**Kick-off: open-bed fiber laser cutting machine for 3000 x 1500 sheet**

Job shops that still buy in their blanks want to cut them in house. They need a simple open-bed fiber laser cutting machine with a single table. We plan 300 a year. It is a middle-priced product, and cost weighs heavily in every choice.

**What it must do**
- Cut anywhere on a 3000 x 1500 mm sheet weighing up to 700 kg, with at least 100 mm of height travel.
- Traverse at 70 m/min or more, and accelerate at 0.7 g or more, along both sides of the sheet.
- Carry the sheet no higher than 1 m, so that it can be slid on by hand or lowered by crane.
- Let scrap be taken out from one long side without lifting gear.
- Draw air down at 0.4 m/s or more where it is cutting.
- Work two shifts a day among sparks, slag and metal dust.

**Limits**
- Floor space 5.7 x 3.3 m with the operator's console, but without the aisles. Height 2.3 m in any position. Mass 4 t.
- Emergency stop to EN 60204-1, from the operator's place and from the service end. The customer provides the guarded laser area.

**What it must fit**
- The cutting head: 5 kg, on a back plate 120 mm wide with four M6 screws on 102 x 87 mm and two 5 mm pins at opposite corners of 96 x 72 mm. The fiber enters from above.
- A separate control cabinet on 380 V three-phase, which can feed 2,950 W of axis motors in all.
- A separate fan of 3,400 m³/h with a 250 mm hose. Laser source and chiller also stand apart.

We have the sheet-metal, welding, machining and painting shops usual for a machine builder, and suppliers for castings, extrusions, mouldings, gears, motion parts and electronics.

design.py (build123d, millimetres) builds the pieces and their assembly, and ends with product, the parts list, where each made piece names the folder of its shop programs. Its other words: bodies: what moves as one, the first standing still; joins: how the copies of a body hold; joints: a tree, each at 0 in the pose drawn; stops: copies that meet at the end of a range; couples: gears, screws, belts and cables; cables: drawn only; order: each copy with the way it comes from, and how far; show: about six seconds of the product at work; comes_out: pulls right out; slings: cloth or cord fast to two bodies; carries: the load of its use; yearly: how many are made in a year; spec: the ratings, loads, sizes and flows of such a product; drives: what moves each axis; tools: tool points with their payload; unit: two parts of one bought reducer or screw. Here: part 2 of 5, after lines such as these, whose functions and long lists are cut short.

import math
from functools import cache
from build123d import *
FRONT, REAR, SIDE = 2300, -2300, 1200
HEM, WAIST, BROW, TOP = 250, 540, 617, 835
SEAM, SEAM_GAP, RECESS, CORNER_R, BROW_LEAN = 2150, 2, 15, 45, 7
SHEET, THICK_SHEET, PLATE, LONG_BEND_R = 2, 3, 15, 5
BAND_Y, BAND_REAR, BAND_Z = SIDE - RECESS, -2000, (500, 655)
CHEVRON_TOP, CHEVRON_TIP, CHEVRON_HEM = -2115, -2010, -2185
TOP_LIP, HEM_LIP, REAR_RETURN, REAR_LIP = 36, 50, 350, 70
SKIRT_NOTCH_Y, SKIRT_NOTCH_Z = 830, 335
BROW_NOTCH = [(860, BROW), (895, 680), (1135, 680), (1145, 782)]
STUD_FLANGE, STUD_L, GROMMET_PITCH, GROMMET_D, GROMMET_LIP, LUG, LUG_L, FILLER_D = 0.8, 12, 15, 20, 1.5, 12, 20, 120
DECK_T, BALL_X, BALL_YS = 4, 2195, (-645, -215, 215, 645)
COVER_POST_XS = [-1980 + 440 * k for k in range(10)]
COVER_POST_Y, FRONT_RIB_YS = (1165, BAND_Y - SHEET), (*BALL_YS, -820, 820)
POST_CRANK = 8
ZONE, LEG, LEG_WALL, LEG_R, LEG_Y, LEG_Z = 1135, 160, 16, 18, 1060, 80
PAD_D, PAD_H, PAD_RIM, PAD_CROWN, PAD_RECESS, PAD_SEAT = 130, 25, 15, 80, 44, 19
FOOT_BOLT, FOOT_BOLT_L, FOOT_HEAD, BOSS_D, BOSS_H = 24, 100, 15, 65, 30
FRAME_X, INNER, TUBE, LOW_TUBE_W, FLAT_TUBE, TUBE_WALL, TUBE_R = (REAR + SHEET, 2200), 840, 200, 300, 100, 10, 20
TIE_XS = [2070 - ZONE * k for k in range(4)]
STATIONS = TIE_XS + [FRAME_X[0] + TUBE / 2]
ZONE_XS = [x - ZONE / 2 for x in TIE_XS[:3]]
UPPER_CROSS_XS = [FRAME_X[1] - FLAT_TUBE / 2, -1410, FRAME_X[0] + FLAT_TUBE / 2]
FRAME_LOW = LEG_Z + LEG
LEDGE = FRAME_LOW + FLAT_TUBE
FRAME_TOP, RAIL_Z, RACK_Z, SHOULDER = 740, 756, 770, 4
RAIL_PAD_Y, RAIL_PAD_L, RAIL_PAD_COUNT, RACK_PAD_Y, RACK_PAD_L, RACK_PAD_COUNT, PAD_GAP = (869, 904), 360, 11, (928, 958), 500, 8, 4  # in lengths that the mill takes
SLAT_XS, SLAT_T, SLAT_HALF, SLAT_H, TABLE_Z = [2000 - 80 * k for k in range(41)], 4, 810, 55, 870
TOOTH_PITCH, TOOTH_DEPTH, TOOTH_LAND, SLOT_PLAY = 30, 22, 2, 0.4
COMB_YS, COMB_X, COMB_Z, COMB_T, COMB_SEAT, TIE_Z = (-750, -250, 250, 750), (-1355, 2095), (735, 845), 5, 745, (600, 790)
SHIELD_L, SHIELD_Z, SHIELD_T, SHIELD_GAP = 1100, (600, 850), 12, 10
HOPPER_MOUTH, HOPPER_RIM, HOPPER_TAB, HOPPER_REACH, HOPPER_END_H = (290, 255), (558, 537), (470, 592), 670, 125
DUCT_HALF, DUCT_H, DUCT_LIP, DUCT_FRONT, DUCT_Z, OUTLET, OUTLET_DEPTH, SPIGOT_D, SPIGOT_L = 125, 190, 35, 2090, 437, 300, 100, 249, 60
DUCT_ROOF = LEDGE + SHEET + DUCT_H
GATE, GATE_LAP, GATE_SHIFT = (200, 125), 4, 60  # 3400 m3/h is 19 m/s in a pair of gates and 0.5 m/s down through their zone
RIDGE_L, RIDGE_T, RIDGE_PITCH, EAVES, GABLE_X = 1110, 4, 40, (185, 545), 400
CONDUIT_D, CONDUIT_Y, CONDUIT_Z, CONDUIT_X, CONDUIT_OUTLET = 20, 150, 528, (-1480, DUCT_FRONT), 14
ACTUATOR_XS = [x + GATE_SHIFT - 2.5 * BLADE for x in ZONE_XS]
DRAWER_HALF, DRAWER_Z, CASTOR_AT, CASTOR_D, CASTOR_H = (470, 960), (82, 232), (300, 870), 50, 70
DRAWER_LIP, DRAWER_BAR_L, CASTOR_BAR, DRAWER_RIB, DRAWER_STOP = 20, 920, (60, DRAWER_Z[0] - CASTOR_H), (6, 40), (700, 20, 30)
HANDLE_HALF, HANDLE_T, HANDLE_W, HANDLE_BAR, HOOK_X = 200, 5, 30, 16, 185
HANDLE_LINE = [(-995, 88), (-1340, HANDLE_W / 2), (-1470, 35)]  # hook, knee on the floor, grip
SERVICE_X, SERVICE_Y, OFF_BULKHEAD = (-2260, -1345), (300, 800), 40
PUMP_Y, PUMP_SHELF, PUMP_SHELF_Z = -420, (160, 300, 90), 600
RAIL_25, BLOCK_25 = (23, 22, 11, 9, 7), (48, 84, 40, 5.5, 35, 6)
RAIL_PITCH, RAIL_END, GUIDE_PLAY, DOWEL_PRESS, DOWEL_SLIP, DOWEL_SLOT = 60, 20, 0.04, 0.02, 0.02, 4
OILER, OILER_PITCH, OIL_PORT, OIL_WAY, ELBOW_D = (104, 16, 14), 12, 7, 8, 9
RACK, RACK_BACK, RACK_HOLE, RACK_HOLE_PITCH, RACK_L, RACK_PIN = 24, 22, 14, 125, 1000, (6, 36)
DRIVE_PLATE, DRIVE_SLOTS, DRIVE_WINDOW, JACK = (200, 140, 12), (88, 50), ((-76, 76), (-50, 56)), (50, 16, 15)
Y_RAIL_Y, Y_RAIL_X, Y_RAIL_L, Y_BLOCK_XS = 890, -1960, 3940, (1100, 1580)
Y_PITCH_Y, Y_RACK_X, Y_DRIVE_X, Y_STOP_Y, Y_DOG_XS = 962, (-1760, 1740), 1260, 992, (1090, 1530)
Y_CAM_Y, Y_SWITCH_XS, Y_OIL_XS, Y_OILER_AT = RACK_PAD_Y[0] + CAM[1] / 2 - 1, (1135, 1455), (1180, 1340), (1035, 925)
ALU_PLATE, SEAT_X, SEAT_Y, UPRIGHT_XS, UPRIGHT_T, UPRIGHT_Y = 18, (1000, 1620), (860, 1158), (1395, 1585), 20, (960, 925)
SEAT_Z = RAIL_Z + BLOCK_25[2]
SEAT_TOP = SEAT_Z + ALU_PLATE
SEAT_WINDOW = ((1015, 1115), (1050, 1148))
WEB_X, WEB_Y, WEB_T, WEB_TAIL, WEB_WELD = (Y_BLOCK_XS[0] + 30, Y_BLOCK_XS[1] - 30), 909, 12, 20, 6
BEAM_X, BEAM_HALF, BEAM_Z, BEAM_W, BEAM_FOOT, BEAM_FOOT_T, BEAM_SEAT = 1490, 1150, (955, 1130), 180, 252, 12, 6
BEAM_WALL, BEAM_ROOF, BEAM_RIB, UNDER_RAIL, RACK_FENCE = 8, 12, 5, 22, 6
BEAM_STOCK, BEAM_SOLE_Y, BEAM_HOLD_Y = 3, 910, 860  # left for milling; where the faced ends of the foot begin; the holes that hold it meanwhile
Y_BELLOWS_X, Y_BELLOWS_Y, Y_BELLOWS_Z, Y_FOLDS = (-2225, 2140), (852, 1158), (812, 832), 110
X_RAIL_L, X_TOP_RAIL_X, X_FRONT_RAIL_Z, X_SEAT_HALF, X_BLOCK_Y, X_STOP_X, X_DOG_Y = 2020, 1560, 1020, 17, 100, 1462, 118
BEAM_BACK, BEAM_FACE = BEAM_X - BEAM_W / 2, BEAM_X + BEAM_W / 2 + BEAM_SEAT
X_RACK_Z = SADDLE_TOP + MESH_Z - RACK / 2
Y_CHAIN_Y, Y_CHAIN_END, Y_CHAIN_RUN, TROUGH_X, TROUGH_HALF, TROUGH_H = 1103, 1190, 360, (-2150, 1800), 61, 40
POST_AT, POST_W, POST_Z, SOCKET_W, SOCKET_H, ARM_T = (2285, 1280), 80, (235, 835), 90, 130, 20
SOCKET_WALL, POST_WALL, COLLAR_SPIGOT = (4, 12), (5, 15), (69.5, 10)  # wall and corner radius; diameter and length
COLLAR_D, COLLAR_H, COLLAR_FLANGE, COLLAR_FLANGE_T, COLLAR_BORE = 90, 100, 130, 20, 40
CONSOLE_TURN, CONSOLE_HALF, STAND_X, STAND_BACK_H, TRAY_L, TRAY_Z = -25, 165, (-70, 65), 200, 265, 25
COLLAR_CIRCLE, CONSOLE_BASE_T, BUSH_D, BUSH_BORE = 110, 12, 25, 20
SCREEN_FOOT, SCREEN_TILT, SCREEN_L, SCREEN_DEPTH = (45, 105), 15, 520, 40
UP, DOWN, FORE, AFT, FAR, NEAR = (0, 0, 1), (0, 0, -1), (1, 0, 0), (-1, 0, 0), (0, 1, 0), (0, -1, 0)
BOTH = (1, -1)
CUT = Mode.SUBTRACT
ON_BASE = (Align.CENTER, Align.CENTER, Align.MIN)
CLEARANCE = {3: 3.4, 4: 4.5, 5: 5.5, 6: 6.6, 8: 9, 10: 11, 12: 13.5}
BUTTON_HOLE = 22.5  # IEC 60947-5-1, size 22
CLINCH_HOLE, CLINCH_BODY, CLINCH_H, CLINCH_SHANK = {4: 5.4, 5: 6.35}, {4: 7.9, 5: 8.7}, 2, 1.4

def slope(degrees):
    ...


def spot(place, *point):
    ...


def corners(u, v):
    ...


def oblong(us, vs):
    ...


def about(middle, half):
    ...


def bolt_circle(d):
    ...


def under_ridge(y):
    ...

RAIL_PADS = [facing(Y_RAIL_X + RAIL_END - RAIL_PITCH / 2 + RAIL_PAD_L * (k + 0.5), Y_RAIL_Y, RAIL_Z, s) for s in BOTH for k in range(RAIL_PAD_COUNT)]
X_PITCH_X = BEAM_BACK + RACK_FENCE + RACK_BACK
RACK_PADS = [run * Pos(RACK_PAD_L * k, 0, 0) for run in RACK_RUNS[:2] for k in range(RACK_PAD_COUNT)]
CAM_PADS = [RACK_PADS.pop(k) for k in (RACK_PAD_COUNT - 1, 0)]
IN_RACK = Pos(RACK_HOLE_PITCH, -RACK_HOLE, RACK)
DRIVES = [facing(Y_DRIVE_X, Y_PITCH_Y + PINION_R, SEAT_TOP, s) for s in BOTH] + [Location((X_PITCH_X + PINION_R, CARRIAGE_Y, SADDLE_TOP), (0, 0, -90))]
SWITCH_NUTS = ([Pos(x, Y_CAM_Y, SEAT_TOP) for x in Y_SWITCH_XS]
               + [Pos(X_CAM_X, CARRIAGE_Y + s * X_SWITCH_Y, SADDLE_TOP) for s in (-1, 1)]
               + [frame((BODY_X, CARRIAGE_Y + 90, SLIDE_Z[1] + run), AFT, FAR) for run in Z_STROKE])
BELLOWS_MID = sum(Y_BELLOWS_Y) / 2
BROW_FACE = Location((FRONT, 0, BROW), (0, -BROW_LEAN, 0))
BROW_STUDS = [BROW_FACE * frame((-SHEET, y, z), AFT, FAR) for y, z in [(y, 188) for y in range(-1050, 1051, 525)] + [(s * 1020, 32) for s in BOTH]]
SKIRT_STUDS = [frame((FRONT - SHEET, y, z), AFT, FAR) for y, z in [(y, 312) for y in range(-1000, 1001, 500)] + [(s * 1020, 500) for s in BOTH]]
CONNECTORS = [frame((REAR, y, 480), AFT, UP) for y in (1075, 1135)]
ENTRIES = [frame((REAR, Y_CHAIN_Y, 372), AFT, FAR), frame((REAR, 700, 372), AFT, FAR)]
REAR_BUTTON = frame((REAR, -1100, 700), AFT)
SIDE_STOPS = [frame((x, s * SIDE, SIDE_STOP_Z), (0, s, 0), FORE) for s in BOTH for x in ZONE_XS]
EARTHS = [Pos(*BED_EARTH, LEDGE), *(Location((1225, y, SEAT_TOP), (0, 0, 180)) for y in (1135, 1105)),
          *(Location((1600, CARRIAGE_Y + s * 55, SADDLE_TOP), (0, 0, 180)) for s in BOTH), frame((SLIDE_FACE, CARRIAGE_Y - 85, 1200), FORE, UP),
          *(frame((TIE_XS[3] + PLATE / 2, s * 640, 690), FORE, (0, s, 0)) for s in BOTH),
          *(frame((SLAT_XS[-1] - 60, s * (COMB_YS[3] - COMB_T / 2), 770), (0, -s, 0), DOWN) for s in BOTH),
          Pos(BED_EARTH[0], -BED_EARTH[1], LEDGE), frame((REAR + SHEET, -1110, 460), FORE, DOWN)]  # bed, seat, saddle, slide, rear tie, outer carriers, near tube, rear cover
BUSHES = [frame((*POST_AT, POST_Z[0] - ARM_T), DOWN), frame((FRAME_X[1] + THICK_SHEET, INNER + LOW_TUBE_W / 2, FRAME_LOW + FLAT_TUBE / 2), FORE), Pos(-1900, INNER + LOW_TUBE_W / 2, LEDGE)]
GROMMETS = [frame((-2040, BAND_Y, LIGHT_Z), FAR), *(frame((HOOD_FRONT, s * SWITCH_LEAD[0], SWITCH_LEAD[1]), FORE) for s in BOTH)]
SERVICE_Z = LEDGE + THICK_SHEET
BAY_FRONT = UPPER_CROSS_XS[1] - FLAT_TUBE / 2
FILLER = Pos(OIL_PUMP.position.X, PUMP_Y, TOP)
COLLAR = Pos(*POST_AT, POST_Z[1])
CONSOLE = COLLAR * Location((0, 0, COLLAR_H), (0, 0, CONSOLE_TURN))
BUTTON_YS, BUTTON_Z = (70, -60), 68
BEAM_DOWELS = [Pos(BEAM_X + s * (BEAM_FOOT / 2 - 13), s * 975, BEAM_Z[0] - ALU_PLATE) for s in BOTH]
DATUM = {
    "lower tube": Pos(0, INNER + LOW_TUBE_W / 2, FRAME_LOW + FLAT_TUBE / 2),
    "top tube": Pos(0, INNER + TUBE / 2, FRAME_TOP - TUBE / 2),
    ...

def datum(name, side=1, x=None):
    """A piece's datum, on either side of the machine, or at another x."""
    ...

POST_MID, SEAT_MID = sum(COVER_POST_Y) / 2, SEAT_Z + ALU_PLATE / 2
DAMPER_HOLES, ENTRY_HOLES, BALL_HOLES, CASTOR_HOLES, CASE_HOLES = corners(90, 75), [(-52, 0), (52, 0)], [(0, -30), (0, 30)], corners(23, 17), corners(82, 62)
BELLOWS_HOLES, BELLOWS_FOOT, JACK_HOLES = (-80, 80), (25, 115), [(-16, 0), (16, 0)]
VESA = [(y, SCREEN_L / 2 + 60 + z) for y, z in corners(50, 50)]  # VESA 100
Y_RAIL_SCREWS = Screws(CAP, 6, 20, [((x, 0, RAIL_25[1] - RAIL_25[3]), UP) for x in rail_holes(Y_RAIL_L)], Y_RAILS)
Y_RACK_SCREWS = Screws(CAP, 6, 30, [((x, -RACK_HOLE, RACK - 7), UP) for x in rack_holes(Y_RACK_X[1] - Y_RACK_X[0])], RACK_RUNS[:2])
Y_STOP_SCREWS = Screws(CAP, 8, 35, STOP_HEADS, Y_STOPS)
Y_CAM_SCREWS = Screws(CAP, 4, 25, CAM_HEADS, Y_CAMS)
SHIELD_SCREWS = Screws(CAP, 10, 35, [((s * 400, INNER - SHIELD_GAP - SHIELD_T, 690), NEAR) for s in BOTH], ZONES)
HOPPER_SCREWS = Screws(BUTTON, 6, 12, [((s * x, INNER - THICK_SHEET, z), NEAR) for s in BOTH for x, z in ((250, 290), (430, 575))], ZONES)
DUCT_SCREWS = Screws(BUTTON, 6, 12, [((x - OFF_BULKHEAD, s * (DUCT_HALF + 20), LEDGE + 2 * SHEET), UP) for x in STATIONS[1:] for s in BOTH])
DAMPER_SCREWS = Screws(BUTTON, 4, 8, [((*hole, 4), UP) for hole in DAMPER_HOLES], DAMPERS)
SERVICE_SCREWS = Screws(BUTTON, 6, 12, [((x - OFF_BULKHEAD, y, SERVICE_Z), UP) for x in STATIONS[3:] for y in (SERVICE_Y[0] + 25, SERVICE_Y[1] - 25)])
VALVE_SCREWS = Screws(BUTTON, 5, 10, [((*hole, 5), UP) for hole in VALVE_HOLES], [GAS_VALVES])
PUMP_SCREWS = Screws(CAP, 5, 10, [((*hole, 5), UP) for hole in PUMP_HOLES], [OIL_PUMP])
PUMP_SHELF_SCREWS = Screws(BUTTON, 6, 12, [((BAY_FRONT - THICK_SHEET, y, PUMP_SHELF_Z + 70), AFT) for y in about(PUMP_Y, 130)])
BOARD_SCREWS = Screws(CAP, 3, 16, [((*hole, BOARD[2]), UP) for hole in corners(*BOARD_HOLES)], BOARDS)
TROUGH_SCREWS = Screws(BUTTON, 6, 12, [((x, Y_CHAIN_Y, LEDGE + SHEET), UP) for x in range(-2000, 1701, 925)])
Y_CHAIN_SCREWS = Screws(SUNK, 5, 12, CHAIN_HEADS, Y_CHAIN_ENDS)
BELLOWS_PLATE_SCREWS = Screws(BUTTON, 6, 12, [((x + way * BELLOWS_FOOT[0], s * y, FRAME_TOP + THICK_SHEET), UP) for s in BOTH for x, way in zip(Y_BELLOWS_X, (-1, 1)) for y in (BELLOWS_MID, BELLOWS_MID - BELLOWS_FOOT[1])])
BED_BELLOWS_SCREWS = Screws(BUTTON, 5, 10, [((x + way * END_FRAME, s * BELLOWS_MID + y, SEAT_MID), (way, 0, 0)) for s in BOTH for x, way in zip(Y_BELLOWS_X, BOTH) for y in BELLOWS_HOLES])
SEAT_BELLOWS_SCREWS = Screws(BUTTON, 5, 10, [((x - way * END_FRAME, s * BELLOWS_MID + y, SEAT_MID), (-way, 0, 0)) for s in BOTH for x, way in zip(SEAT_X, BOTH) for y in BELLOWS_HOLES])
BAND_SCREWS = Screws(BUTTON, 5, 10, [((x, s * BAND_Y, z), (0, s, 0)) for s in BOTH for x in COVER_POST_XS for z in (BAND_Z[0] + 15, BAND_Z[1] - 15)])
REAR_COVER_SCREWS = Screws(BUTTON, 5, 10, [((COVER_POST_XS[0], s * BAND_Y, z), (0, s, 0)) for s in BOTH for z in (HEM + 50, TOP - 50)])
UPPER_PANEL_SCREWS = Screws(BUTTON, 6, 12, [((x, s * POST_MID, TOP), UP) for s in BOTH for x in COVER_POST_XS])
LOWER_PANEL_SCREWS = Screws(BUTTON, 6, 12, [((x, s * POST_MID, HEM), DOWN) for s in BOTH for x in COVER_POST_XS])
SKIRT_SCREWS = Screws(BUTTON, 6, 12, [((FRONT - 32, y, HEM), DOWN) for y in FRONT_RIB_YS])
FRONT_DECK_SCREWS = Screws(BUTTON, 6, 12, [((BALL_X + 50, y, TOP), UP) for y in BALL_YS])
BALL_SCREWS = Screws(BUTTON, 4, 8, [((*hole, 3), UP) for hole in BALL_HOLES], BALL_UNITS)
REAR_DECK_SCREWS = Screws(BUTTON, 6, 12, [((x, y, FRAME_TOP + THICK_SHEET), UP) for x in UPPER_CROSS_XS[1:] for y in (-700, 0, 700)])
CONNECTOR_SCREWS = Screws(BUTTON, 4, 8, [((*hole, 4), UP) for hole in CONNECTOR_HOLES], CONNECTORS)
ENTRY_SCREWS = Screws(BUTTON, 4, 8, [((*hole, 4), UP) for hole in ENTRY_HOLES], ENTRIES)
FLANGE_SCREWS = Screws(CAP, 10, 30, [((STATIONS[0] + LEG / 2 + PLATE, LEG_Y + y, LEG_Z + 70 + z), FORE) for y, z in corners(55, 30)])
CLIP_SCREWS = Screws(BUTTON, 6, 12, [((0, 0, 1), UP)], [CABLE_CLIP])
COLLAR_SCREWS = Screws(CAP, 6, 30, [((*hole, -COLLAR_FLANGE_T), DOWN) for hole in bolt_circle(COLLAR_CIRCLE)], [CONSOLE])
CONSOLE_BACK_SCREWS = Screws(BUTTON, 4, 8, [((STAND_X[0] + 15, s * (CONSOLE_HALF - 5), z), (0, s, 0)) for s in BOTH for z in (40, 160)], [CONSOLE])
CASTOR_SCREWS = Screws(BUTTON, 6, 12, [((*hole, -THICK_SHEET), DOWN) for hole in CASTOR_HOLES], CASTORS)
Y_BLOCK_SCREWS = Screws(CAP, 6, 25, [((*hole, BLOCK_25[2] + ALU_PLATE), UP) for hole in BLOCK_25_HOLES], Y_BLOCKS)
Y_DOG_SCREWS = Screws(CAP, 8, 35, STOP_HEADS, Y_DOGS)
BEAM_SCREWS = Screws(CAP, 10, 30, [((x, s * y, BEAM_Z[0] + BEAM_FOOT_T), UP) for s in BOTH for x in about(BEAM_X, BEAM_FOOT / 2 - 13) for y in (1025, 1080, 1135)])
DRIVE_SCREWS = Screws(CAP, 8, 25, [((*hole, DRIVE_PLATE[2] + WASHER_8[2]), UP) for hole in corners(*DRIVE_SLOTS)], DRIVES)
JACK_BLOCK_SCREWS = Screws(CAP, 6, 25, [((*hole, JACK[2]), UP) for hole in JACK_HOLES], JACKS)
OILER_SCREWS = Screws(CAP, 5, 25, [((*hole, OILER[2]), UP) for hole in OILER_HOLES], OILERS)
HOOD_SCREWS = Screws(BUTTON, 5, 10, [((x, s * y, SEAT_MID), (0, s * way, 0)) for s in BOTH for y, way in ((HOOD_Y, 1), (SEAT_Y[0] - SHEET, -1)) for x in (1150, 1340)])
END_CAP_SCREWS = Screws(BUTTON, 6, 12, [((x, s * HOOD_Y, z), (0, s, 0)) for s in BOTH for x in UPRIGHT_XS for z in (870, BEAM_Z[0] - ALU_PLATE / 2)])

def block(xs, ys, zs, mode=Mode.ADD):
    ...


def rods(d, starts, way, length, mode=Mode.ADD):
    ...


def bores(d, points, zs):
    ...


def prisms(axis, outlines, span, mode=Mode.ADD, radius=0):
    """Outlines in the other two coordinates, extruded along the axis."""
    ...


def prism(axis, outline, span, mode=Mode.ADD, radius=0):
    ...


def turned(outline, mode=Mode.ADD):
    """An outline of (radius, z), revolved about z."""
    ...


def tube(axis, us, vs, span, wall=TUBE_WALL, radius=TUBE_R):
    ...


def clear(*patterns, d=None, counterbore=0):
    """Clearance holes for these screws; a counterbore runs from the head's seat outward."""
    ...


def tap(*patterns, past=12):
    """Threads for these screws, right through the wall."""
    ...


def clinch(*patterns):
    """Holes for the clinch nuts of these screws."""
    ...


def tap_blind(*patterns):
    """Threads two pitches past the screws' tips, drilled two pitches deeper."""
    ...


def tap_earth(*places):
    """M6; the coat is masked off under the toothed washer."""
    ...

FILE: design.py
def rack_pin_holes(places):
    d, depth = RACK_PIN[0], RACK_PIN[1] + 2
    with BuildPart(mode=Mode.PRIVATE) as hole:
        turned([(0, 0), (d / 2, 0), (d / 2, -depth), (0, -depth - d / 2 / slope(59))])
    add([place * hole.part for place in places], mode=CUT)


def lip(a, b, way, length):
    """A flange on the edge from a to b."""
    step = Vector(way) * length
    return [a, b, tuple(Vector(b) + step), tuple(Vector(a) + step)]


def lifted(axis, outline, at):
    """An outline in the other two coordinates, as points in space."""
    k = "XYZ".index(axis)
    return [(*point[:k], at, *point[k:]) for point in outline]


def strip(axis, line, span):
    """The walls of a folded section that runs along the axis."""
    starts, ends = (lifted(axis, line, at) for at in span)
    return [[a, b, c, d] for a, b, c, d in zip(starts, starts[1:], ends[1:], ends)]


def sheet_metal(walls, inward, t=SHEET, radius=None, radii=None):
    """A base wall and its flanges, each by the corners of one skin. The metal lies on the inward side of the base wall.
    A flange is bent from the first wall that shares an edge with it, at the inside radius (t, if left out) unless radii gives another; other shared edges are corner joints."""
    walls = [[Vector(point) for point in wall] for wall in walls]
    sides = lambda wall: list(zip(wall, wall[1:] + wall[:1]))
    normal = lambda wall: sum((a.cross(b) for a, b in sides(wall)), Vector()).normalized()
    if normal(walls[0]).dot(Vector(inward)) > 0:
        walls[0].reverse()
    bends, trims = [], []
    for k, wall in enumerate(walls):
        met = [(j, a, b) for j in range(k) for a, b in sides(walls[j]) if (a, b) in sides(wall) or (b, a) in sides(wall)]
        for count, (j, a, b) in enumerate(met):
            if (a, b) in sides(wall):
                wall.reverse()
            turn = normal(walls[j]).cross(normal(wall)).dot(b - a)
            inner = (radii or {}).get(k, radius or t)
            skin = inner + t if turn > 0 else -inner
            back = t + 0.2 if count else abs(skin) * slope(normal(walls[j]).get_angle(normal(wall)) / 2)
            trims += [(j, a, b, back), (k, b, a, back)]
            if not count:
                bends.append((j, k, a, b, skin, back))
    faces = [Face(Wire.make_polygon(wall)) for wall in walls]
    for k, a, b, back in trims:
        along = (b - a).normalized()
        into, relief = normal(walls[k]).cross(along), along * 3 * t
        faces[k] = (faces[k] - Face(Wire.make_polygon([a - relief - into, b + relief - into, b + relief + into * back, a - relief + into * back]))).face()
    solids = [Solid.extrude(face, normal(wall) * -t) for face, wall in zip(faces, walls)]
    for j, k, a, b, skin, back in bends:
        along, n, m = (b - a).normalized(), normal(walls[j]), normal(walls[k])
        centre = a + n.cross(along) * back - n * skin
        reach = [[(Vector(v) - a).dot(along) for v in faces[i].vertices() if (Vector(v) - centre - way * skin).cross(along).length < 1e-4] for i, way in ((j, n), (k, m))]
        start, end = max(map(min, reach)), min(map(max, reach))
        arcs = [[centre + along * start + way * r for way in (n, (n + m).normalized(), m)] for r in (skin, skin - t)]
        rim = [Edge.make_three_point_arc(*arc) for arc in arcs] + [Edge.make_line(arcs[0][i], arcs[1][i]) for i in (0, 2)]
        solids.append(Solid.extrude(Face(Wire(rim)), along * (end - start)))
    add(solids)


def own(built, place):
    """The piece about its own datum."""
    return Part([solid.moved(place.inverse()) for solid in built.solids()])


def other_hand(piece):
    with BuildPart() as mirrored:
        mirror(piece, Plane.XZ)
    return mirrored.part


# Bed
@cache
def make_far_lower_tube():
    with BuildPart() as p:
        tube("X", (INNER, INNER + LOW_TUBE_W), (FRAME_LOW, LEDGE), FRAME_X)
        tap(HOPPER_SCREWS, TROUGH_SCREWS, Y_CHAIN_SCREWS)
        tap_earth(EARTHS[0])
        rods(BUSH_D, [BUSHES[2].position], DOWN, TUBE_WALL, CUT)
    return own(p, DATUM["lower tube"])


def make_near_lower_tube():
    return other_hand(make_far_lower_tube())


@cache
def make_far_top_tube():
    with BuildPart() as p:
        tube("X", (INNER, INNER + TUBE), (FRAME_TOP - TUBE, FRAME_TOP), FRAME_X)
        tap(HOPPER_SCREWS, SHIELD_SCREWS, Y_STOP_SCREWS, BELLOWS_PLATE_SCREWS)
    return own(p, DATUM["top tube"])


def make_near_top_tube():
    return other_hand(make_far_top_tube())


def tube_cap(width, height):
    """Stands back from the tube's skin by half a wall, for the weld."""
    with BuildPart() as p:
        prism("X", corners((width - TUBE_WALL) / 2, (height - TUBE_WALL) / 2), (0, THICK_SHEET), radius=TUBE_R - TUBE_WALL / 2)
    return p.part


def make_lower_tube_cap():
    return tube_cap(LOW_TUBE_W, FLAT_TUBE)


def make_cable_tube_cap():
    """The console's cables enter the far lower tube through it."""
    cap = make_lower_tube_cap()
    with BuildPart() as p:
        add(cap)
        rods(BUSH_D, [(0, 0, 0)], FORE, THICK_SHEET, CUT)
    return p.part


def make_top_tube_cap():
    return tube_cap(TUBE, TUBE)


def make_frame_post():
    with BuildPart() as p:
        tube("Z", about(0, TUBE / 2), about(0, TUBE / 2), (0, FRAME_TOP - TUBE - LEDGE))
    return p.part


def make_lower_cross_tube():
    with BuildPart() as p:
        tube("Y", about(STATIONS[3], TUBE / 2), (FRAME_LOW, LEDGE), about(0, INNER))
        tap(DUCT_SCREWS, SERVICE_SCREWS)
    return own(p, DATUM["lower cross tube"])


def make_upper_cross_tube():
    with BuildPart() as p:
        tube("Y", about(UPPER_CROSS_XS[1], FLAT_TUBE / 2), (FRAME_TOP - TUBE, FRAME_TOP), about(0, INNER))
        tap(REAR_DECK_SCREWS, PUMP_SHELF_SCREWS)
    return own(p, DATUM["upper cross tube"])


@cache
def make_leg():
    with BuildPart() as p:
        tube("Y", about(0, LEG / 2), (0, LEG), about(0, LEG / 2), LEG_WALL, LEG_R)
        bores(FOOT_BOLT + 1, [(0, 0)], (0, LEG_WALL))
    return p.part


def make_console_leg():
    leg = make_leg()
    with BuildPart() as p:
        add(DATUM["leg"] * leg)
        tap(FLANGE_SCREWS)
    return own(p, DATUM["leg"])


def make_foot_boss():
    """Takes the levelling bolt."""
    with BuildPart() as p:
        Cylinder(BOSS_D / 2, BOSS_H, align=ON_BASE)
        bores(FOOT_BOLT, [(0, 0)], (0, BOSS_H))
    return p.part


def make_foot_pad():
    """The head of the levelling bolt stands in the recess."""
    r, recess, crown = PAD_D / 2, PAD_RECESS / 2, PAD_CROWN / 2
    with BuildPart() as p:
        turned([(0, 0), (r - 1, 0), (r, 1), (r, PAD_RIM), (crown, PAD_H), (recess + 1, PAD_H), (recess, PAD_H - 1), (recess, PAD_SEAT), (0, PAD_SEAT)])
    return p.part


def pad(place, length, ys, edge):
    """Seat and reference shoulder. The pads are welded on in a row, and all milled in one set-up after the bed's stress relief."""
    x, _, seat = place.position
    prism("X", [(ys[0], FRAME_TOP), (ys[1], FRAME_TOP), (ys[1], seat), (edge, seat), (edge, seat + SHOULDER), (ys[0], seat + SHOULDER)], about(x, (length - PAD_GAP) / 2))


def make_rail_pad():
    with BuildPart() as p:
        pad(RAIL_PADS[0], RAIL_PAD_L, RAIL_PAD_Y, Y_RAIL_Y - RAIL_25[0] / 2)
        tap_blind(Y_RAIL_SCREWS)
    return own(p, RAIL_PADS[0])


def make_rack_pad():
    """Stands back from the pitch line, clear of the pinion."""
    with BuildPart() as p:
        pad(RACK_PADS[0], RACK_PAD_L, RACK_PAD_Y, Y_PITCH_Y - RACK_BACK)
        tap_blind(Y_RACK_SCREWS)
        rack_pin_holes([RACK_PADS[0] * IN_RACK])
    return own(p, RACK_PADS[0])


def make_cam_pad():
    """The rack pad at each end of the far row, whose shoulder carries a switch cam."""
    plain = make_rack_pad()
    with BuildPart() as p:
        add(CAM_PADS[0] * plain)
        tap_blind(Y_CAM_SCREWS)
    return own(p, CAM_PADS[0])


def cover_post(x, outline):
    inner, root = COVER_POST_Y[0], INNER + LOW_TUBE_W
    with BuildPart() as p:
        prism("X", [(root, HEM + SHEET), *outline, (inner, LEDGE - 5), (root, LEDGE - TUBE_R)], about(x, PLATE / 2))
        tap(BAND_SCREWS)
        tap_blind(UPPER_PANEL_SCREWS, LOWER_PANEL_SCREWS, REAR_COVER_SCREWS)
    return own(p, datum("cover post", x=x))


def make_cover_post():
    """Below the band, where it is bent most, it fills the depth of the lower panel. Above, it is cranked round the way of the hood's screw heads and the chain's end."""
    out, low, high = SIDE - SHEET - 1, HEM + SHEET, BAND_Z[0] - 2
    (inner, outer), top, knee = COVER_POST_Y, TOP - SHEET, BAND_Z[1] + 2
    foot = [(out - 6, low), (out, low + 6), (out, high - 14), (outer, high)]
    head = [(outer, knee), (outer + POST_CRANK, knee + POST_CRANK), (outer + POST_CRANK, top), (inner, top),
            (inner, SEAT_TOP), (inner + POST_CRANK, SEAT_TOP), (inner + POST_CRANK, FRAME_TOP), (inner, FRAME_TOP - POST_CRANK)]
    return cover_post(COVER_POST_XS[1], foot + head)


def make_rear_cover_post():
    """The rear cover laps it from top to bottom."""
    inner, outer = COVER_POST_Y
    return cover_post(COVER_POST_XS[0], [(outer, HEM + SHEET), (outer, TOP - SHEET), (inner, TOP - SHEET)])


def make_front_rib():
    """Stands on the upper cross tube, right under a ball unit."""
    root, back, nose, deck = STATIONS[0] + TUBE / 2, FRAME_X[1], FRONT - 20, TOP - DECK_T
    with BuildPart() as p:
        prism("Y", [(root, HEM + SHEET), (nose, HEM + SHEET), (nose, WAIST), (BALL_X + 63, deck), (BALL_X - 35, deck), (BALL_X - 35, FRAME_TOP), (back, FRAME_TOP), (back, LEDGE + 60), (root, LEDGE - TUBE_R)],
              about(FRONT_RIB_YS[0], PLATE / 2))
        tap_blind(SKIRT_SCREWS, FRONT_DECK_SCREWS)
    return own(p, DATUM["front rib"])


# Table and extraction
def make_cross_tie():
    """The wide slots lie to one side. Every other tie is turned about, so that the carriers are held from both sides."""
    shift = (PLATE - COMB_T - SLOT_PLAY) / 2
    with BuildPart() as p:
        block(about(0, PLATE / 2), about(0, INNER), (TIE_Z[0] - COMB_SEAT, TIE_Z[1] - COMB_SEAT))
        prisms("X", [oblong(about(y + shift, PLATE / 2), (0, TIE_Z[1] - COMB_SEAT)) for y in COMB_YS], about(0, PLATE), CUT)
        tap_earth(*(Pos(-TIE_XS[3], 0, -COMB_SEAT) * earth for earth in EARTHS[6:8]))
    return p.part


def make_bulkhead():
    """Closes a zone below its cross tie; the duct and the conduits pass through it."""
    lip_y, wall_y = DUCT_HALF + DUCT_LIP + 1, DUCT_HALF + 1
    notch = [(lip_y, 0), (lip_y, 10), (wall_y, 10), (wall_y, DUCT_ROOF - LEDGE + 1)]
    with BuildPart() as p:
        block(about(0, THICK_SHEET / 2), about(0, INNER), (0, TIE_Z[0] - LEDGE))
        prism("X", notch + [(-y, z) for y, z in notch[::-1]], about(0, THICK_SHEET), CUT)
        rods(CONDUIT_D + 0.4, [(-THICK_SHEET, s * CONDUIT_Y, CONDUIT_Z + 0.2 - LEDGE) for s in BOTH], FORE, 2 * THICK_SHEET, CUT)
    return p.part


def make_slat_carrier():
    """Notched over the cross ties below, slotted for the slats above."""
    low, high = (z - COMB_SEAT for z in COMB_Z)
    with BuildPart() as p:
        block(COMB_X, about(0, COMB_T / 2), (low, high))
        prisms("Y", [oblong(about(x, PLATE / 2 + 1), (low, 0)) for x in TIE_XS], about(0, COMB_T), CUT)
        prisms("Y", [oblong(about(x, (SLAT_T + SLOT_PLAY) / 2), (TABLE_Z - SLAT_H + COMB_T - COMB_SEAT, high)) for x in SLAT_XS], about(0, COMB_T), CUT)
        tap_earth(Pos(0, -COMB_YS[3], -COMB_SEAT) * EARTHS[8])
    return p.part


def make_slat():
    root = SLAT_H - TOOTH_DEPTH
    teeth = [point for y in range(SLAT_HALF, -SLAT_HALF, -TOOTH_PITCH) for point in ((y, root), (y - (TOOTH_PITCH - TOOTH_LAND) / 2, SLAT_H), (y - (TOOTH_PITCH + TOOTH_LAND) / 2, SLAT_H))]
    with BuildPart() as p:
        prism("X", [(-SLAT_HALF, root), (-SLAT_HALF, 0), (SLAT_HALF, 0), *teeth], about(0, SLAT_T / 2))
        prisms("X", [oblong(about(y, (COMB_T + SLOT_PLAY) / 2), (0, COMB_T)) for y in COMB_YS], about(0, SLAT_T), CUT)
    return p.part


def make_heat_shield():
    with BuildPart() as p:
        prism("Y", oblong(about(ZONE_XS[0], SHIELD_L / 2), SHIELD_Z), (INNER - SHIELD_GAP - SHIELD_T, INNER - SHIELD_GAP), radius=10)
        clear(SHIELD_SCREWS, d=12)  # room to grow when hot
    return own(p, DATUM["shield"])


def make_hopper():
    right, left = (lifted("Y", [(ZONE_XS[0] + s * x, z) for x, z in (HOPPER_MOUTH, HOPPER_RIM, HOPPER_TAB)], INNER) for s in BOTH)
    with BuildPart() as p:
        sheet_metal([right + left[::-1], lip(*right[:2], NEAR, HOPPER_REACH), lip(*left[:2], NEAR, HOPPER_REACH)], NEAR, THICK_SHEET)
        clear(HOPPER_SCREWS, d=8)
    return own(p, DATUM["hopper"])


def make_hopper_end():
    """Ties the free ends of the two slopes, below the damper."""
    mouth, spread = HOPPER_MOUTH[0], HOPPER_END_H * (HOPPER_RIM[0] - HOPPER_MOUTH[0]) / (HOPPER_RIM[1] - HOPPER_MOUTH[1])
    with BuildPart() as p:
        prism("Y", [(-mouth, 0), (mouth, 0), (mouth + spread, HOPPER_END_H), (-mouth - spread, HOPPER_END_H)], (-THICK_SHEET, 0))
    return p.part


def make_duct():
    floor, roof = LEDGE + 2 * SHEET, DUCT_ROOF
    half = [(DUCT_HALF + DUCT_LIP, floor), (DUCT_HALF, floor), (DUCT_HALF, roof)]
    with BuildPart() as p:
        sheet_metal(strip("X", half + [(-y, z) for y, z in half[::-1]], (FRAME_X[0], DUCT_FRONT))
                    + [lip((DUCT_FRONT, -DUCT_HALF, roof), (DUCT_FRONT, DUCT_HALF, roof), DOWN, DUCT_H - 1)], DOWN, radius=LONG_BEND_R, radii={5: SHEET})
        prisms("X", [oblong((s * (DUCT_HALF - SHEET - 0.2), s * DUCT_HALF), (LEDGE, roof)) for s in BOTH], (DUCT_FRONT - 2 * SHEET, DUCT_FRONT), CUT)
        prisms("X", [oblong((s * DUCT_HALF, s * (DUCT_HALF + DUCT_LIP)), (LEDGE, roof)) for s in BOTH], (DUCT_FRONT - 2 * SHEET, DUCT_FRONT), CUT)
        prisms("Y", [oblong(about(x + GATE_SHIFT, GATE[0] / 2), about(DUCT_Z, GATE[1] / 2)) for x in ZONE_XS], about(0, DUCT_HALF), CUT, 5)
        clear(DUCT_SCREWS, d=8)
        clinch(DAMPER_SCREWS)
    return own(p, DATUM["duct"])


def make_duct_floor():
    with BuildPart() as p:
        block((FRAME_X[0], DUCT_FRONT), about(0, DUCT_HALF + DUCT_LIP), (LEDGE, LEDGE + SHEET))
        clear(DUCT_SCREWS, d=8)
    return own(p, DATUM["duct"])


def make_outlet_plate():
    """Closes the outlet box round the end of the duct."""
    with BuildPart() as p:
        block((REAR, FRAME_X[0]), about(0, OUTLET / 2), about(DUCT_Z, OUTLET / 2))
        prism("X", oblong(about(0, DUCT_HALF - SHEET), (LEDGE + SHEET, DUCT_ROOF - SHEET)), (REAR, FRAME_X[0]), CUT, LONG_BEND_R)
    return own(p, DATUM["duct"])


def make_outlet_box():
    """Leads from the duct's section to the round spigot, outside the rear cover."""
    face = lifted("Z", corners(OUTLET / 2, OUTLET / 2), OUTLET_DEPTH)
    with BuildPart() as p:
        sheet_metal([face] + [lip(face[k - 1], face[k], DOWN, OUTLET_DEPTH) for k in range(4)], DOWN)
        bores(SPIGOT_D - 2 * THICK_SHEET, [(0, 0)], (0, OUTLET_DEPTH))
    return p.part


def make_exhaust_spigot():
    """Takes a 250 mm extraction hose."""
    with BuildPart() as p:
        turned(oblong((SPIGOT_D / 2 - THICK_SHEET, SPIGOT_D / 2), (0, SPIGOT_L)))
    return p.part


def make_ridge_guard():
    """Takes the spent beam, and sheds slag and slugs past duct, dampers and conduits into the hoppers. It lifts off when it is worn."""
    with BuildPart() as p:
        sheet_metal(strip("X", [under_ridge(k * EAVES[0]) for k in (-1, 0, 1)], about(0, RIDGE_L / 2)), UP, RIDGE_T, LONG_BEND_R)
    return own(p, DATUM["ridge"])


def make_ridge_gable():
    """Sits astride the duct."""
    leg, foot = DUCT_HALF + 13, DUCT_ROOF - 12
    half = [(DUCT_HALF + 1, DUCT_ROOF), (DUCT_HALF + 1, foot), (leg, foot), under_ridge(leg), under_ridge(10)]
    with BuildPart() as p:
        prism("X", half + [(-y, z) for y, z in half[::-1]], about(0, RIDGE_T / 2))
    return own(p, DATUM["ridge"])


def make_conduit():
    """Carries three dampers' cables; each drops out of it over its actuator."""
    with BuildPart() as p:
        rods(CONDUIT_D, [(CONDUIT_X[0], 0, 0)], FORE, CONDUIT_X[1] - CONDUIT_X[0])
        rods(CONDUIT_D - 2 * SHEET, [(CONDUIT_X[0], 0, 0)], FORE, CONDUIT_X[1] - CONDUIT_X[0], CUT)
        bores(CONDUIT_OUTLET, [(x, 0) for x in ACTUATOR_XS], (-CONDUIT_D, 0))
    return p.part


def make_scrap_drawer():
    """The long walls have their rims folded in."""
    floor, depth = lifted("Z", corners(*DRAWER_HALF), 0), DRAWER_Z[1] - DRAWER_Z[0]
    walls = [lip(floor[k - 1], floor[k], UP, depth) for k in range(4)]
    with BuildPart() as p:
        sheet_metal([floor, *walls, lip(*walls[0][2:], FORE, DRAWER_LIP), lip(*walls[2][2:], AFT, DRAWER_LIP)], UP, radius=LONG_BEND_R)
        prisms("Z", [oblong(about(x, DRAWER_LIP + 1), about(y, SHEET + 0.2)) for x, y in corners(*DRAWER_HALF)], (depth - 2 * LONG_BEND_R, depth), CUT)
    return p.part


def flat_bar(length, width, height):
    """Hangs from z = 0."""
    with BuildPart() as p:
        block(about(0, length / 2), about(0, width / 2), (-height, 0))
    return p.part


def make_castor_bar():
    bar = flat_bar(DRAWER_BAR_L, *CASTOR_BAR)
    with BuildPart() as p:
        add(bar)
        bores(CASTOR_SCREWS.d, [(s * CASTOR_AT[0] + x, y) for s in BOTH for x, y in CASTOR_HOLES], (-CASTOR_BAR[1], 0))
    return p.part


def make_drawer_rib():
    return flat_bar(DRAWER_BAR_L, *DRAWER_RIB)


def make_drawer_stop():
    """Long enough to square the drawer as it comes home."""
    return flat_bar(*DRAWER_STOP)


def make_drawer_hook():
    """The handle's bar drops into it."""
    wall, r = -DRAWER_HALF[1] - HANDLE_LINE[0][0], HANDLE_BAR / 2
    with BuildPart() as p:
        prism("X", [(wall, 2), (wall, 45), (-r - 12, 22), (-r - 12, -r - 12), (r + 8, -r - 12)], about(0, HANDLE_T / 2))
        prism("X", oblong(about(0, r + 0.5), (-r, 60)), about(0, HANDLE_T), CUT, 6)
    return p.part


def make_handle_arm():
    with BuildPart() as p:
        with BuildSketch(Plane.YZ):
            for a, b in zip(HANDLE_LINE, HANDLE_LINE[1:]):
                SlotCenterPoint((Vector(a) + Vector(b)) / 2, b, HANDLE_W)
            with Locations(*((y, z + 0.2) for y, z in HANDLE_LINE[::2])):
                Circle(HANDLE_BAR / 2 + 0.2, mode=CUT)
        extrude(amount=HANDLE_T / 2, both=True)
    return own(p, DATUM["handle"])


def make_handle_bar():
    with BuildPart() as p:
        rods(HANDLE_BAR, [(-HANDLE_HALF - HANDLE_T, 0, 0)], FORE, 2 * (HANDLE_HALF + HANDLE_T))
    return p.part


def make_service_plate():
    with BuildPart() as p:
        prism("Z", oblong(SERVICE_X, SERVICE_Y), (LEDGE, SERVICE_Z), radius=10)
        clear(SERVICE_SCREWS, d=8)
        clinch(VALVE_SCREWS)
        tap(BOARD_SCREWS)
    return own(p, DATUM["service plate"])


def make_pump_shelf():
    """Holds the oil pump right under the filler."""
    depth, width, back = PUMP_SHELF
    with BuildPart() as p:
        sheet_metal(strip("Y", [(BAY_FRONT - depth, PUMP_SHELF_Z), (BAY_FRONT, PUMP_SHELF_Z), (BAY_FRONT, PUMP_SHELF_Z + back)], about(PUMP_Y, width / 2)), UP, THICK_SHEET)
        clear(PUMP_SHELF_SCREWS, d=8)
        clinch(PUMP_SCREWS)
    return own(p, DATUM["pump shelf"])


def make_chain_trough():
    inner, outer = about(Y_CHAIN_Y, TROUGH_HALF)
    with BuildPart() as p:
        sheet_metal(strip("X", [(inner, LEDGE + TROUGH_H), (inner, LEDGE), (outer, LEDGE), (outer, LEDGE + TROUGH_H)], TROUGH_X), FAR, radius=LONG_BEND_R)
        clear(TROUGH_SCREWS, Y_CHAIN_SCREWS)
    return own(p, DATUM["trough"])


def make_bellows_plate():
    with BuildPart() as p:
        sheet_metal(strip("Y", [(45, 0), (0, 0), (0, Y_BELLOWS_Z[1] - FRAME_TOP)], [y - BELLOWS_MID for y in Y_BELLOWS_Y]), UP, THICK_SHEET)
        bores(CLEARANCE[6], [(BELLOWS_FOOT[0], k * BELLOWS_FOOT[1]) for k in (-1, 0, 1)], (0, THICK_SHEET))
        rods(CLINCH_HOLE[BED_BELLOWS_SCREWS.d], [(0, y, SEAT_MID - FRAME_TOP) for y in BELLOWS_HOLES], FORE, THICK_SHEET, CUT)
    return p.part

# Covers of the bed
def side_panel(low, high, low_lip, high_lip):
    """A long face with a slanted rear end, folded in along both edges; low and high are its rear corners."""
    face = lifted("Y", [low, (SEAM - SEAM_GAP, low[1]), (SEAM - SEAM_GAP, high[1]), high], SIDE)
    sheet_metal([face, lip(*face[:2], NEAR, low_lip), lip(*face[2:], NEAR, high_lip)], NEAR, radius=LONG_BEND_R)


@cache
def make_far_upper_panel():
    with BuildPart() as p:
        side_panel((CHEVRON_TIP, BROW), (CHEVRON_TOP, TOP), RECESS - 0.5, TOP_LIP)
        clear(UPPER_PANEL_SCREWS, d=8)
        rods(BUTTON_HOLE, [stop.position for stop in SIDE_STOPS[:3]], NEAR, SHEET, CUT)
    return own(p, DATUM["upper panel"])


def make_near_upper_panel():
    return other_hand(make_far_upper_panel())


@cache
def make_far_lower_panel():
    with BuildPart() as p:
        side_panel((CHEVRON_HEM, HEM), (CHEVRON_TIP, WAIST), HEM_LIP, RECESS - 0.5)
        clear(LOWER_PANEL_SCREWS, d=8)
    return own(p, DATUM["lower panel"])


def make_near_lower_panel():
    return other_hand(make_far_lower_panel())


def make_side_band():
    """The floor of the recess between the panels, which carries the light strip."""
    with BuildPart() as p:
        block((BAND_REAR, SEAM - SEAM_GAP), (BAND_Y - SHEET, BAND_Y), BAND_Z)
        clear(BAND_SCREWS, d=7)
    return own(p, DATUM["band"])


def make_rear_cover():
    back = lifted("X", oblong(about(0, BAND_Y), (HEM, TOP)), REAR)
    with BuildPart() as p:
        sheet_metal([back, lip(back[1], back[2], FORE, REAR_RETURN), lip(back[3], back[0], FORE, REAR_RETURN), lip(back[2], back[3], FORE, REAR_LIP)], FORE, radii={3: LONG_BEND_R})
        prisms("Z", [oblong((REAR, REAR + REAR_LIP), (s * (BAND_Y - 2 * SHEET), s * (BAND_Y - SHEET))) for s in BOTH], (TOP - SHEET, TOP), CUT)
        block((BAND_REAR - 1, REAR + REAR_RETURN), about(0, SIDE), (BAND_Z[0] - 1, BAND_Z[1] + 1), CUT)
        prisms("Y", [oblong((x - 1, BAND_REAR + 100), about(z, SHEET + 1)) for x, z in ((CHEVRON_HEM, HEM), (CHEVRON_TOP, TOP))], about(0, SIDE), CUT)
        rods(GROMMET_D, [GROMMETS[0].position], NEAR, SHEET, CUT)
        rods(BUTTON_HOLE, [REAR_BUTTON.position], FORE, SHEET, CUT)
        rods(CLEARANCE[6], [EARTHS[11].position], AFT, SHEET, CUT)
        prism("X", oblong(about(0, OUTLET / 2 + 3), about(DUCT_Z, OUTLET / 2 + 3)), (REAR, REAR + SHEET), CUT, 3)
        prisms("X", [oblong(about(at.position.Y, 17.5), about(at.position.Z, 56)) for at in CONNECTORS]
               + [oblong(about(at.position.Y, 42), about(at.position.Z, 14)) for at in ENTRIES], (REAR, REAR + SHEET), CUT, 3)
        bores(14, [at[:2] for at, _ in REAR_DECK_SCREWS.heads], (TOP - SHEET, TOP))  # for the driver
        clear(REAR_COVER_SCREWS, d=7)
        clinch(CONNECTOR_SCREWS, ENTRY_SCREWS)
    return own(p, DATUM["rear cover"])


def make_rear_deck():
    fore, aft, foot = UPPER_CROSS_XS[1] - 20, UPPER_CROSS_XS[2] + 20, FRAME_TOP + THICK_SHEET
    with BuildPart() as p:
        sheet_metal(strip("Y", [(fore + 35, foot), (fore, foot), (fore, TOP), (aft, TOP), (aft, foot), (aft - 35, foot)], about(0, INNER + 5)), DOWN, THICK_SHEET)
        rods(FILLER_D, [FILLER.position], DOWN, THICK_SHEET, CUT)
        clear(REAR_DECK_SCREWS, d=8)
    return own(p, DATUM["rear deck"])


def make_front_skirt():
    lip_half, depth = 1100, FRONT - SEAM - SEAM_GAP
    half = [(lip_half, HEM), (SIDE, HEM), (SIDE, WAIST), (SKIRT_NOTCH_Y + 15, WAIST), (SKIRT_NOTCH_Y, SKIRT_NOTCH_Z)]
    far, near = (lifted("X", [(s * y, z) for y, z in half], FRONT) for s in BOTH)
    with BuildPart() as p:
        sheet_metal([far + near[::-1], lip(*far[1:3], AFT, depth), lip(*near[1:3], AFT, depth), lip(near[0], far[0], AFT, HEM_LIP)], AFT, radii={1: CORNER_R - SHEET, 2: CORNER_R - SHEET})
        clear(SKIRT_SCREWS, d=8)
    return own(p, DATUM["skirt"])


def make_front_panel():
    """Lies behind the skirt, and carries the recess round both corners."""
    back, face = SEAM + SEAM_GAP, FRONT - SHEET
    with BuildPart() as p:
        sheet_metal(strip("Z", [(back, BAND_Y), (face, BAND_Y), (face, -BAND_Y), (back, -BAND_Y)], (HEM + 40, BROW - 1)), NEAR, radii={1: CORNER_R - SHEET, 2: CORNER_R - SHEET})
        rods(7, [stud.position for stud in SKIRT_STUDS], AFT, SHEET, CUT)
    return own(p, DATUM["skirt"])


def make_front_brow():
    spare = 20
    face = [(FRONT - (z - BROW) * slope(BROW_LEAN), y, z) for y, z in oblong(about(0, SIDE), (BROW - spare, TOP + spare))]
    cheeks = [[a, b, (SEAM + SEAM_GAP, *b[1:]), (SEAM + SEAM_GAP, *a[1:])] for a, b in ((face[1], face[2]), (face[3], face[0]))]
    with BuildPart() as p:
        sheet_metal([face, *cheeks], AFT, radii={1: CORNER_R - SHEET, 2: CORNER_R - SHEET})
        block((SEAM, FRONT + spare), about(0, SIDE + spare), (BROW, TOP), Mode.INTERSECT)
        prism("X", BROW_NOTCH + [(-y, z) for y, z in BROW_NOTCH[::-1]], (SEAM, FRONT + spare), CUT)
    return own(p, DATUM["brow"])


def make_front_fascia():
    """Lies behind the brow's cut-out."""
    with BuildPart() as p:
        block((-2 * SHEET, -SHEET), about(0, SIDE - CORNER_R - 1), (0, 205))
        rods(7, [(BROW_FACE.inverse() * stud).position for stud in BROW_STUDS], AFT, SHEET, CUT)
    return p.part


def make_front_deck():
    nose = FRONT - (TOP - BROW) * slope(BROW_LEAN) - SHEET / math.cos(math.radians(BROW_LEAN))
    with BuildPart() as p:
        block((SEAM + SEAM_GAP, nose), about(0, SIDE - SHEET), (TOP - DECK_T, TOP))
        fillet(p.edges().filter_by(Axis.Z).group_by(Axis.X)[-1], CORNER_R - 1)
        clear(FRONT_DECK_SCREWS, d=8)
        tap(BALL_SCREWS)
    return own(p, DATUM["front deck"])


# Console
def make_console_flange():
    x = STATIONS[0] + LEG / 2
    with BuildPart() as p:
        prism("X", oblong(about(LEG_Y, LEG / 2), (LEG_Z + 20, FRAME_LOW - 2)), (x, x + PLATE), radius=8)
        clear(FLANGE_SCREWS)
    return own(p, DATUM["console flange"])


def make_console_arm():
    root, (x, y), half = STATIONS[0] + LEG / 2 + PLATE, POST_AT, SOCKET_W / 2 + 6
    with BuildPart() as p:
        prism("Z", [(root, LEG_Y - 70), (root + 30, LEG_Y - 70), (x + half, y - half), (x + half, y + half), (x - half, y + half), (root, LEG_Y + 70)], (POST_Z[0] - ARM_T, POST_Z[0]))
        bores(BUSH_D, [POST_AT], (POST_Z[0] - ARM_T, POST_Z[0]))
        tap_blind(CLIP_SCREWS)
    return own(p, DATUM["console arm"])


def make_console_socket():
    with BuildPart() as p:
        tube("Z", about(0, SOCKET_W / 2), about(0, SOCKET_W / 2), (0, SOCKET_H), *SOCKET_WALL)
    return p.part


def make_console_post():
    with BuildPart() as p:
        tube("Z", about(0, POST_W / 2), about(0, POST_W / 2), (0, POST_Z[1] - POST_Z[0]), *POST_WALL)
    return p.part


def make_console_collar():
    """Its spigot centres it in the post."""
    bore, spigot, neck, flange, under = COLLAR_BORE / 2, COLLAR_SPIGOT[0] / 2, COLLAR_D / 2, COLLAR_FLANGE / 2, COLLAR_H - COLLAR_FLANGE_T
    with BuildPart() as p:
        turned([(bore, -COLLAR_SPIGOT[1]), (spigot - 1, -COLLAR_SPIGOT[1]), (spigot, 1 - COLLAR_SPIGOT[1]), (spigot, 0), (neck, 0), (neck, under), (flange - 1, under), (flange, under + 1), (flange, COLLAR_H - 1), (flange - 1, COLLAR_H), (bore, COLLAR_H)])
        bores(CLEARANCE[6], [spot(COLLAR.inverse(), *at)[:2] for at, _ in COLLAR_SCREWS.heads], (under, COLLAR_H))
    return p.part


def make_console_stand():
    """Floor, front with the buttons, and two cheeks whose slanted edges carry the screen housing."""
    (back, front), (foot_x, foot_z) = STAND_X, SCREEN_FOOT
    half, peak = CONSOLE_HALF - 5, STAND_BACK_H + 60
    floor = lifted("Z", oblong(STAND_X, about(0, half)), 0)
    cheek = [(back, 0), (front, 0), (front, foot_z), (foot_x, foot_z), (foot_x - (peak - foot_z) * slope(SCREEN_TILT), peak), (back, STAND_BACK_H)]
    with BuildPart() as p:
        sheet_metal([floor, lifted("Y", cheek, half), lifted("Y", cheek, -half), lip(*floor[1:3], UP, foot_z)], UP, THICK_SHEET)
        bores(COLLAR_BORE, [(0, 0)], (0, THICK_SHEET))
        bores(CLEARANCE[6], bolt_circle(COLLAR_CIRCLE), (0, THICK_SHEET))
        rods(CLEARANCE[4], [spot(CONSOLE.inverse(), *at) for at, _ in CONSOLE_BACK_SCREWS.heads[:2]], NEAR, 2 * CONSOLE_HALF, CUT)
        rods(BUTTON_HOLE, [(front, y, BUTTON_Z) for y in BUTTON_YS], AFT, THICK_SHEET, CUT)
    return p.part


def make_console_base():
    """Stiffens the stand's floor, and takes the collar's screws."""
    with BuildPart() as p:
        prism("Z", oblong((STAND_X[0] + 4, STAND_X[1] - 7), about(0, CONSOLE_HALF - 15)), (0, CONSOLE_BASE_T), radius=6)
        bores(COLLAR_BORE, [(0, 0)], (0, CONSOLE_BASE_T))
        bores(COLLAR_SCREWS.d, bolt_circle(COLLAR_CIRCLE), (0, CONSOLE_BASE_T))
    return p.part


def make_console_back():
    back, peak = STAND_X[0], STAND_BACK_H + 55
    half, roof = CONSOLE_HALF - 5 - THICK_SHEET, Vector(SCREEN_FOOT[0] - (peak - SCREEN_FOOT[1]) * slope(SCREEN_TILT) - 3 - back, 0, peak - STAND_BACK_H)
    far, near = ([(back, s * half, z) for z in (2 * THICK_SHEET, STAND_BACK_H - 20, STAND_BACK_H)] for s in BOTH)
    with BuildPart() as p:
        sheet_metal([far + near[::-1], lip(far[2], near[2], roof, 1), lip(*far[:2], FORE, 25), lip(*near[:2], FORE, 25)], FORE)
        rods(CLINCH_HOLE[CONSOLE_BACK_SCREWS.d], [spot(CONSOLE.inverse(), *at) for at, _ in CONSOLE_BACK_SCREWS.heads[:2]], NEAR, 2 * CONSOLE_HALF, CUT)
    return p.part


def make_keyboard_tray():
    root, tip = STAND_X[1], STAND_X[1] + TRAY_L
    half = CONSOLE_HALF - 10
    cheek = [(root, TRAY_Z), (tip, TRAY_Z), (tip, TRAY_Z - 16), (root, 0)]
    with BuildPart() as p:
        sheet_metal([lifted("Z", oblong((root, tip), about(0, half)), TRAY_Z), lifted("Y", cheek, half), lifted("Y", cheek, -half)], DOWN, THICK_SHEET)
    return p.part


def make_screen_housing():
    back = lifted("X", oblong(about(0, CONSOLE_HALF), (0, SCREEN_L)), 0)
    with BuildPart() as p:
        sheet_metal([back] + [lip(back[k - 1], back[k], FORE, SCREEN_DEPTH - 4) for k in range(4)], FORE)
        rods(CLEARANCE[4], [(0, *hole) for hole in VESA], FORE, SHEET, CUT)
        rods(COLLAR_BORE, [(0, 0, 80)], FORE, SHEET, CUT)
    return p.part


# Gantry
def drive_window(drive):
    """Lets the pinion, the felt gear and the reducer's screws through."""
    z = drive.position.Z
    prism("Z", [spot(drive, x, y, 0)[:2] for x, y in oblong(*DRIVE_WINDOW)], (z - ALU_PLATE, z), CUT, 15)


def dowel_holes(places, d, length, fit=-DOWEL_PRESS):
    with Locations(*places):
        Cylinder((d + fit) / 2, length, align=ON_BASE, mode=CUT)


def hole_and_slot(places, turn, d=8, length=30):
    """Slip fits over two dowels; the slot takes up the error in their distance."""
    with BuildSketch(Plane(places[0])) as hole:
        Circle((d + DOWEL_SLIP) / 2)
    with BuildSketch(Plane(places[1])) as slot:
        SlotCenterToCenter(DOWEL_SLOT, d + DOWEL_SLIP, rotation=turn)
    for opening in (hole, slot):
        extrude(opening.sketch, length, both=True, mode=CUT)


def switch_holes(nuts):
    """M8 x 1."""
    with Locations(*nuts):
        Cylinder(4, 2 * ALU_PLATE, mode=CUT)


@cache
def make_far_seat_base():
    with BuildPart() as p:
        block(SEAT_X, SEAT_Y, (SEAT_Z, SEAT_TOP))
        drive_window(DRIVES[0])
        prism("Z", oblong(*SEAT_WINDOW), (SEAT_Z, SEAT_TOP), CUT, 10)
        clear(Y_BLOCK_SCREWS)
        tap(DRIVE_SCREWS, JACK_BLOCK_SCREWS, Y_DOG_SCREWS, Y_CHAIN_SCREWS, OILER_SCREWS)
        tap_blind(HOOD_SCREWS, SEAT_BELLOWS_SCREWS)
        switch_holes(SWITCH_NUTS[:2])
        tap_earth(*EARTHS[1:3])
        bores(OIL_WAY, [(x, Y_RAIL_Y) for x in Y_OIL_XS], (SEAT_Z, SEAT_TOP))
    return own(p, DATUM["seat base"])


def make_near_seat_base():
    return other_hand(make_far_seat_base())


def make_seat_upright():
    top = BEAM_Z[0] - ALU_PLATE
    with BuildPart() as p:
        prism("X", [(UPRIGHT_Y[0], SEAT_TOP), (SEAT_Y[1], SEAT_TOP), (SEAT_Y[1], top), (UPRIGHT_Y[1], top)], about(UPRIGHT_XS[0], UPRIGHT_T / 2))
        tap_blind(END_CAP_SCREWS)
    return own(p, DATUM["seat upright"])


def make_seat_web():
    """Spans from guide block to guide block, and keeps the beam from nodding when the gantry starts and stops."""
    (back, front), top = WEB_X, BEAM_Z[0] - ALU_PLATE / 2
    with BuildPart() as p:
        prism("Y", [(back, SEAT_TOP), (front, SEAT_TOP), (front, top), (BEAM_X - BEAM_FOOT / 2, top), (back, SEAT_TOP + WEB_TAIL)], about(WEB_Y, WEB_T / 2))
    return own(p, DATUM["seat web"])


def make_seat_top():
    with BuildPart() as p:
        block(about(BEAM_X, BEAM_FOOT / 2), (WEB_Y + WEB_T / 2, SEAT_Y[1]), (BEAM_Z[0] - ALU_PLATE, BEAM_Z[0]))
        tap(BEAM_SCREWS)
        tap_blind(END_CAP_SCREWS)
        dowel_holes(BEAM_DOWELS, 8, ALU_PLATE)
    return own(p, DATUM["seat top"] * Rot(180, 0, 0))


def beam_section(stock=0):
    """The extrusion's outline and its four cells in (x, z); stock is left on the three seats and their shoulders for milling."""
    (low, high), (heel, toe) = BEAM_Z, about(BEAM_X, BEAM_FOOT / 2)
    back, front, foot, face, top, rack = BEAM_BACK, BEAM_BACK + BEAM_W, low + BEAM_FOOT_T, BEAM_FACE + stock, high + BEAM_SEAT + stock, X_RACK_Z + stock
    sill, kerb, fence = X_FRONT_RAIL_Z - RAIL_25[0] / 2 + stock, X_TOP_RAIL_X + RAIL_25[0] / 2 - stock, back + RACK_FENCE + stock
    seat_low, seat_high = about(X_FRONT_RAIL_Z, X_SEAT_HALF)
    ledge, seat = X_PITCH_X - 4, X_TOP_RAIL_X - X_SEAT_HALF
    crest = (rack if stock else top) + SHOULDER  # as extruded, both upper shoulders are level, so that it lies flat on its back
    outline = [(heel, low - BEAM_STOCK), (toe, low - BEAM_STOCK), (toe, foot), (front, foot),
               (front, seat_low), (BEAM_FACE + SHOULDER, seat_low), (BEAM_FACE + SHOULDER, sill), (face, sill), (face, seat_high), (front, seat_high),
               (front, crest), (kerb, crest), (kerb, top), (seat, top), (seat, high),
               (ledge, high), (ledge, rack), (fence, rack), (fence, rack + SHOULDER), (back, rack + SHOULDER), (back, foot), (heel, foot)]
    (aft, fore), (under, over) = about(BEAM_X, BEAM_RIB / 2), about(seat_high + 15, BEAM_RIB / 2)
    x0, x1, z0, z1, z2 = back + BEAM_WALL, front - BEAM_WALL, low - BEAM_STOCK + BEAM_WALL, high - BEAM_ROOF, high + BEAM_SEAT - UNDER_RAIL
    return outline, [oblong((x0, aft), (z0, under)), oblong((x0, aft), (over, z1)), [(fore, over), (x1, over), (x1, z2), (seat, z2), (seat, z1), (fore, z1)], oblong((fore, BEAM_FACE - UNDER_RAIL), (z0, under))]
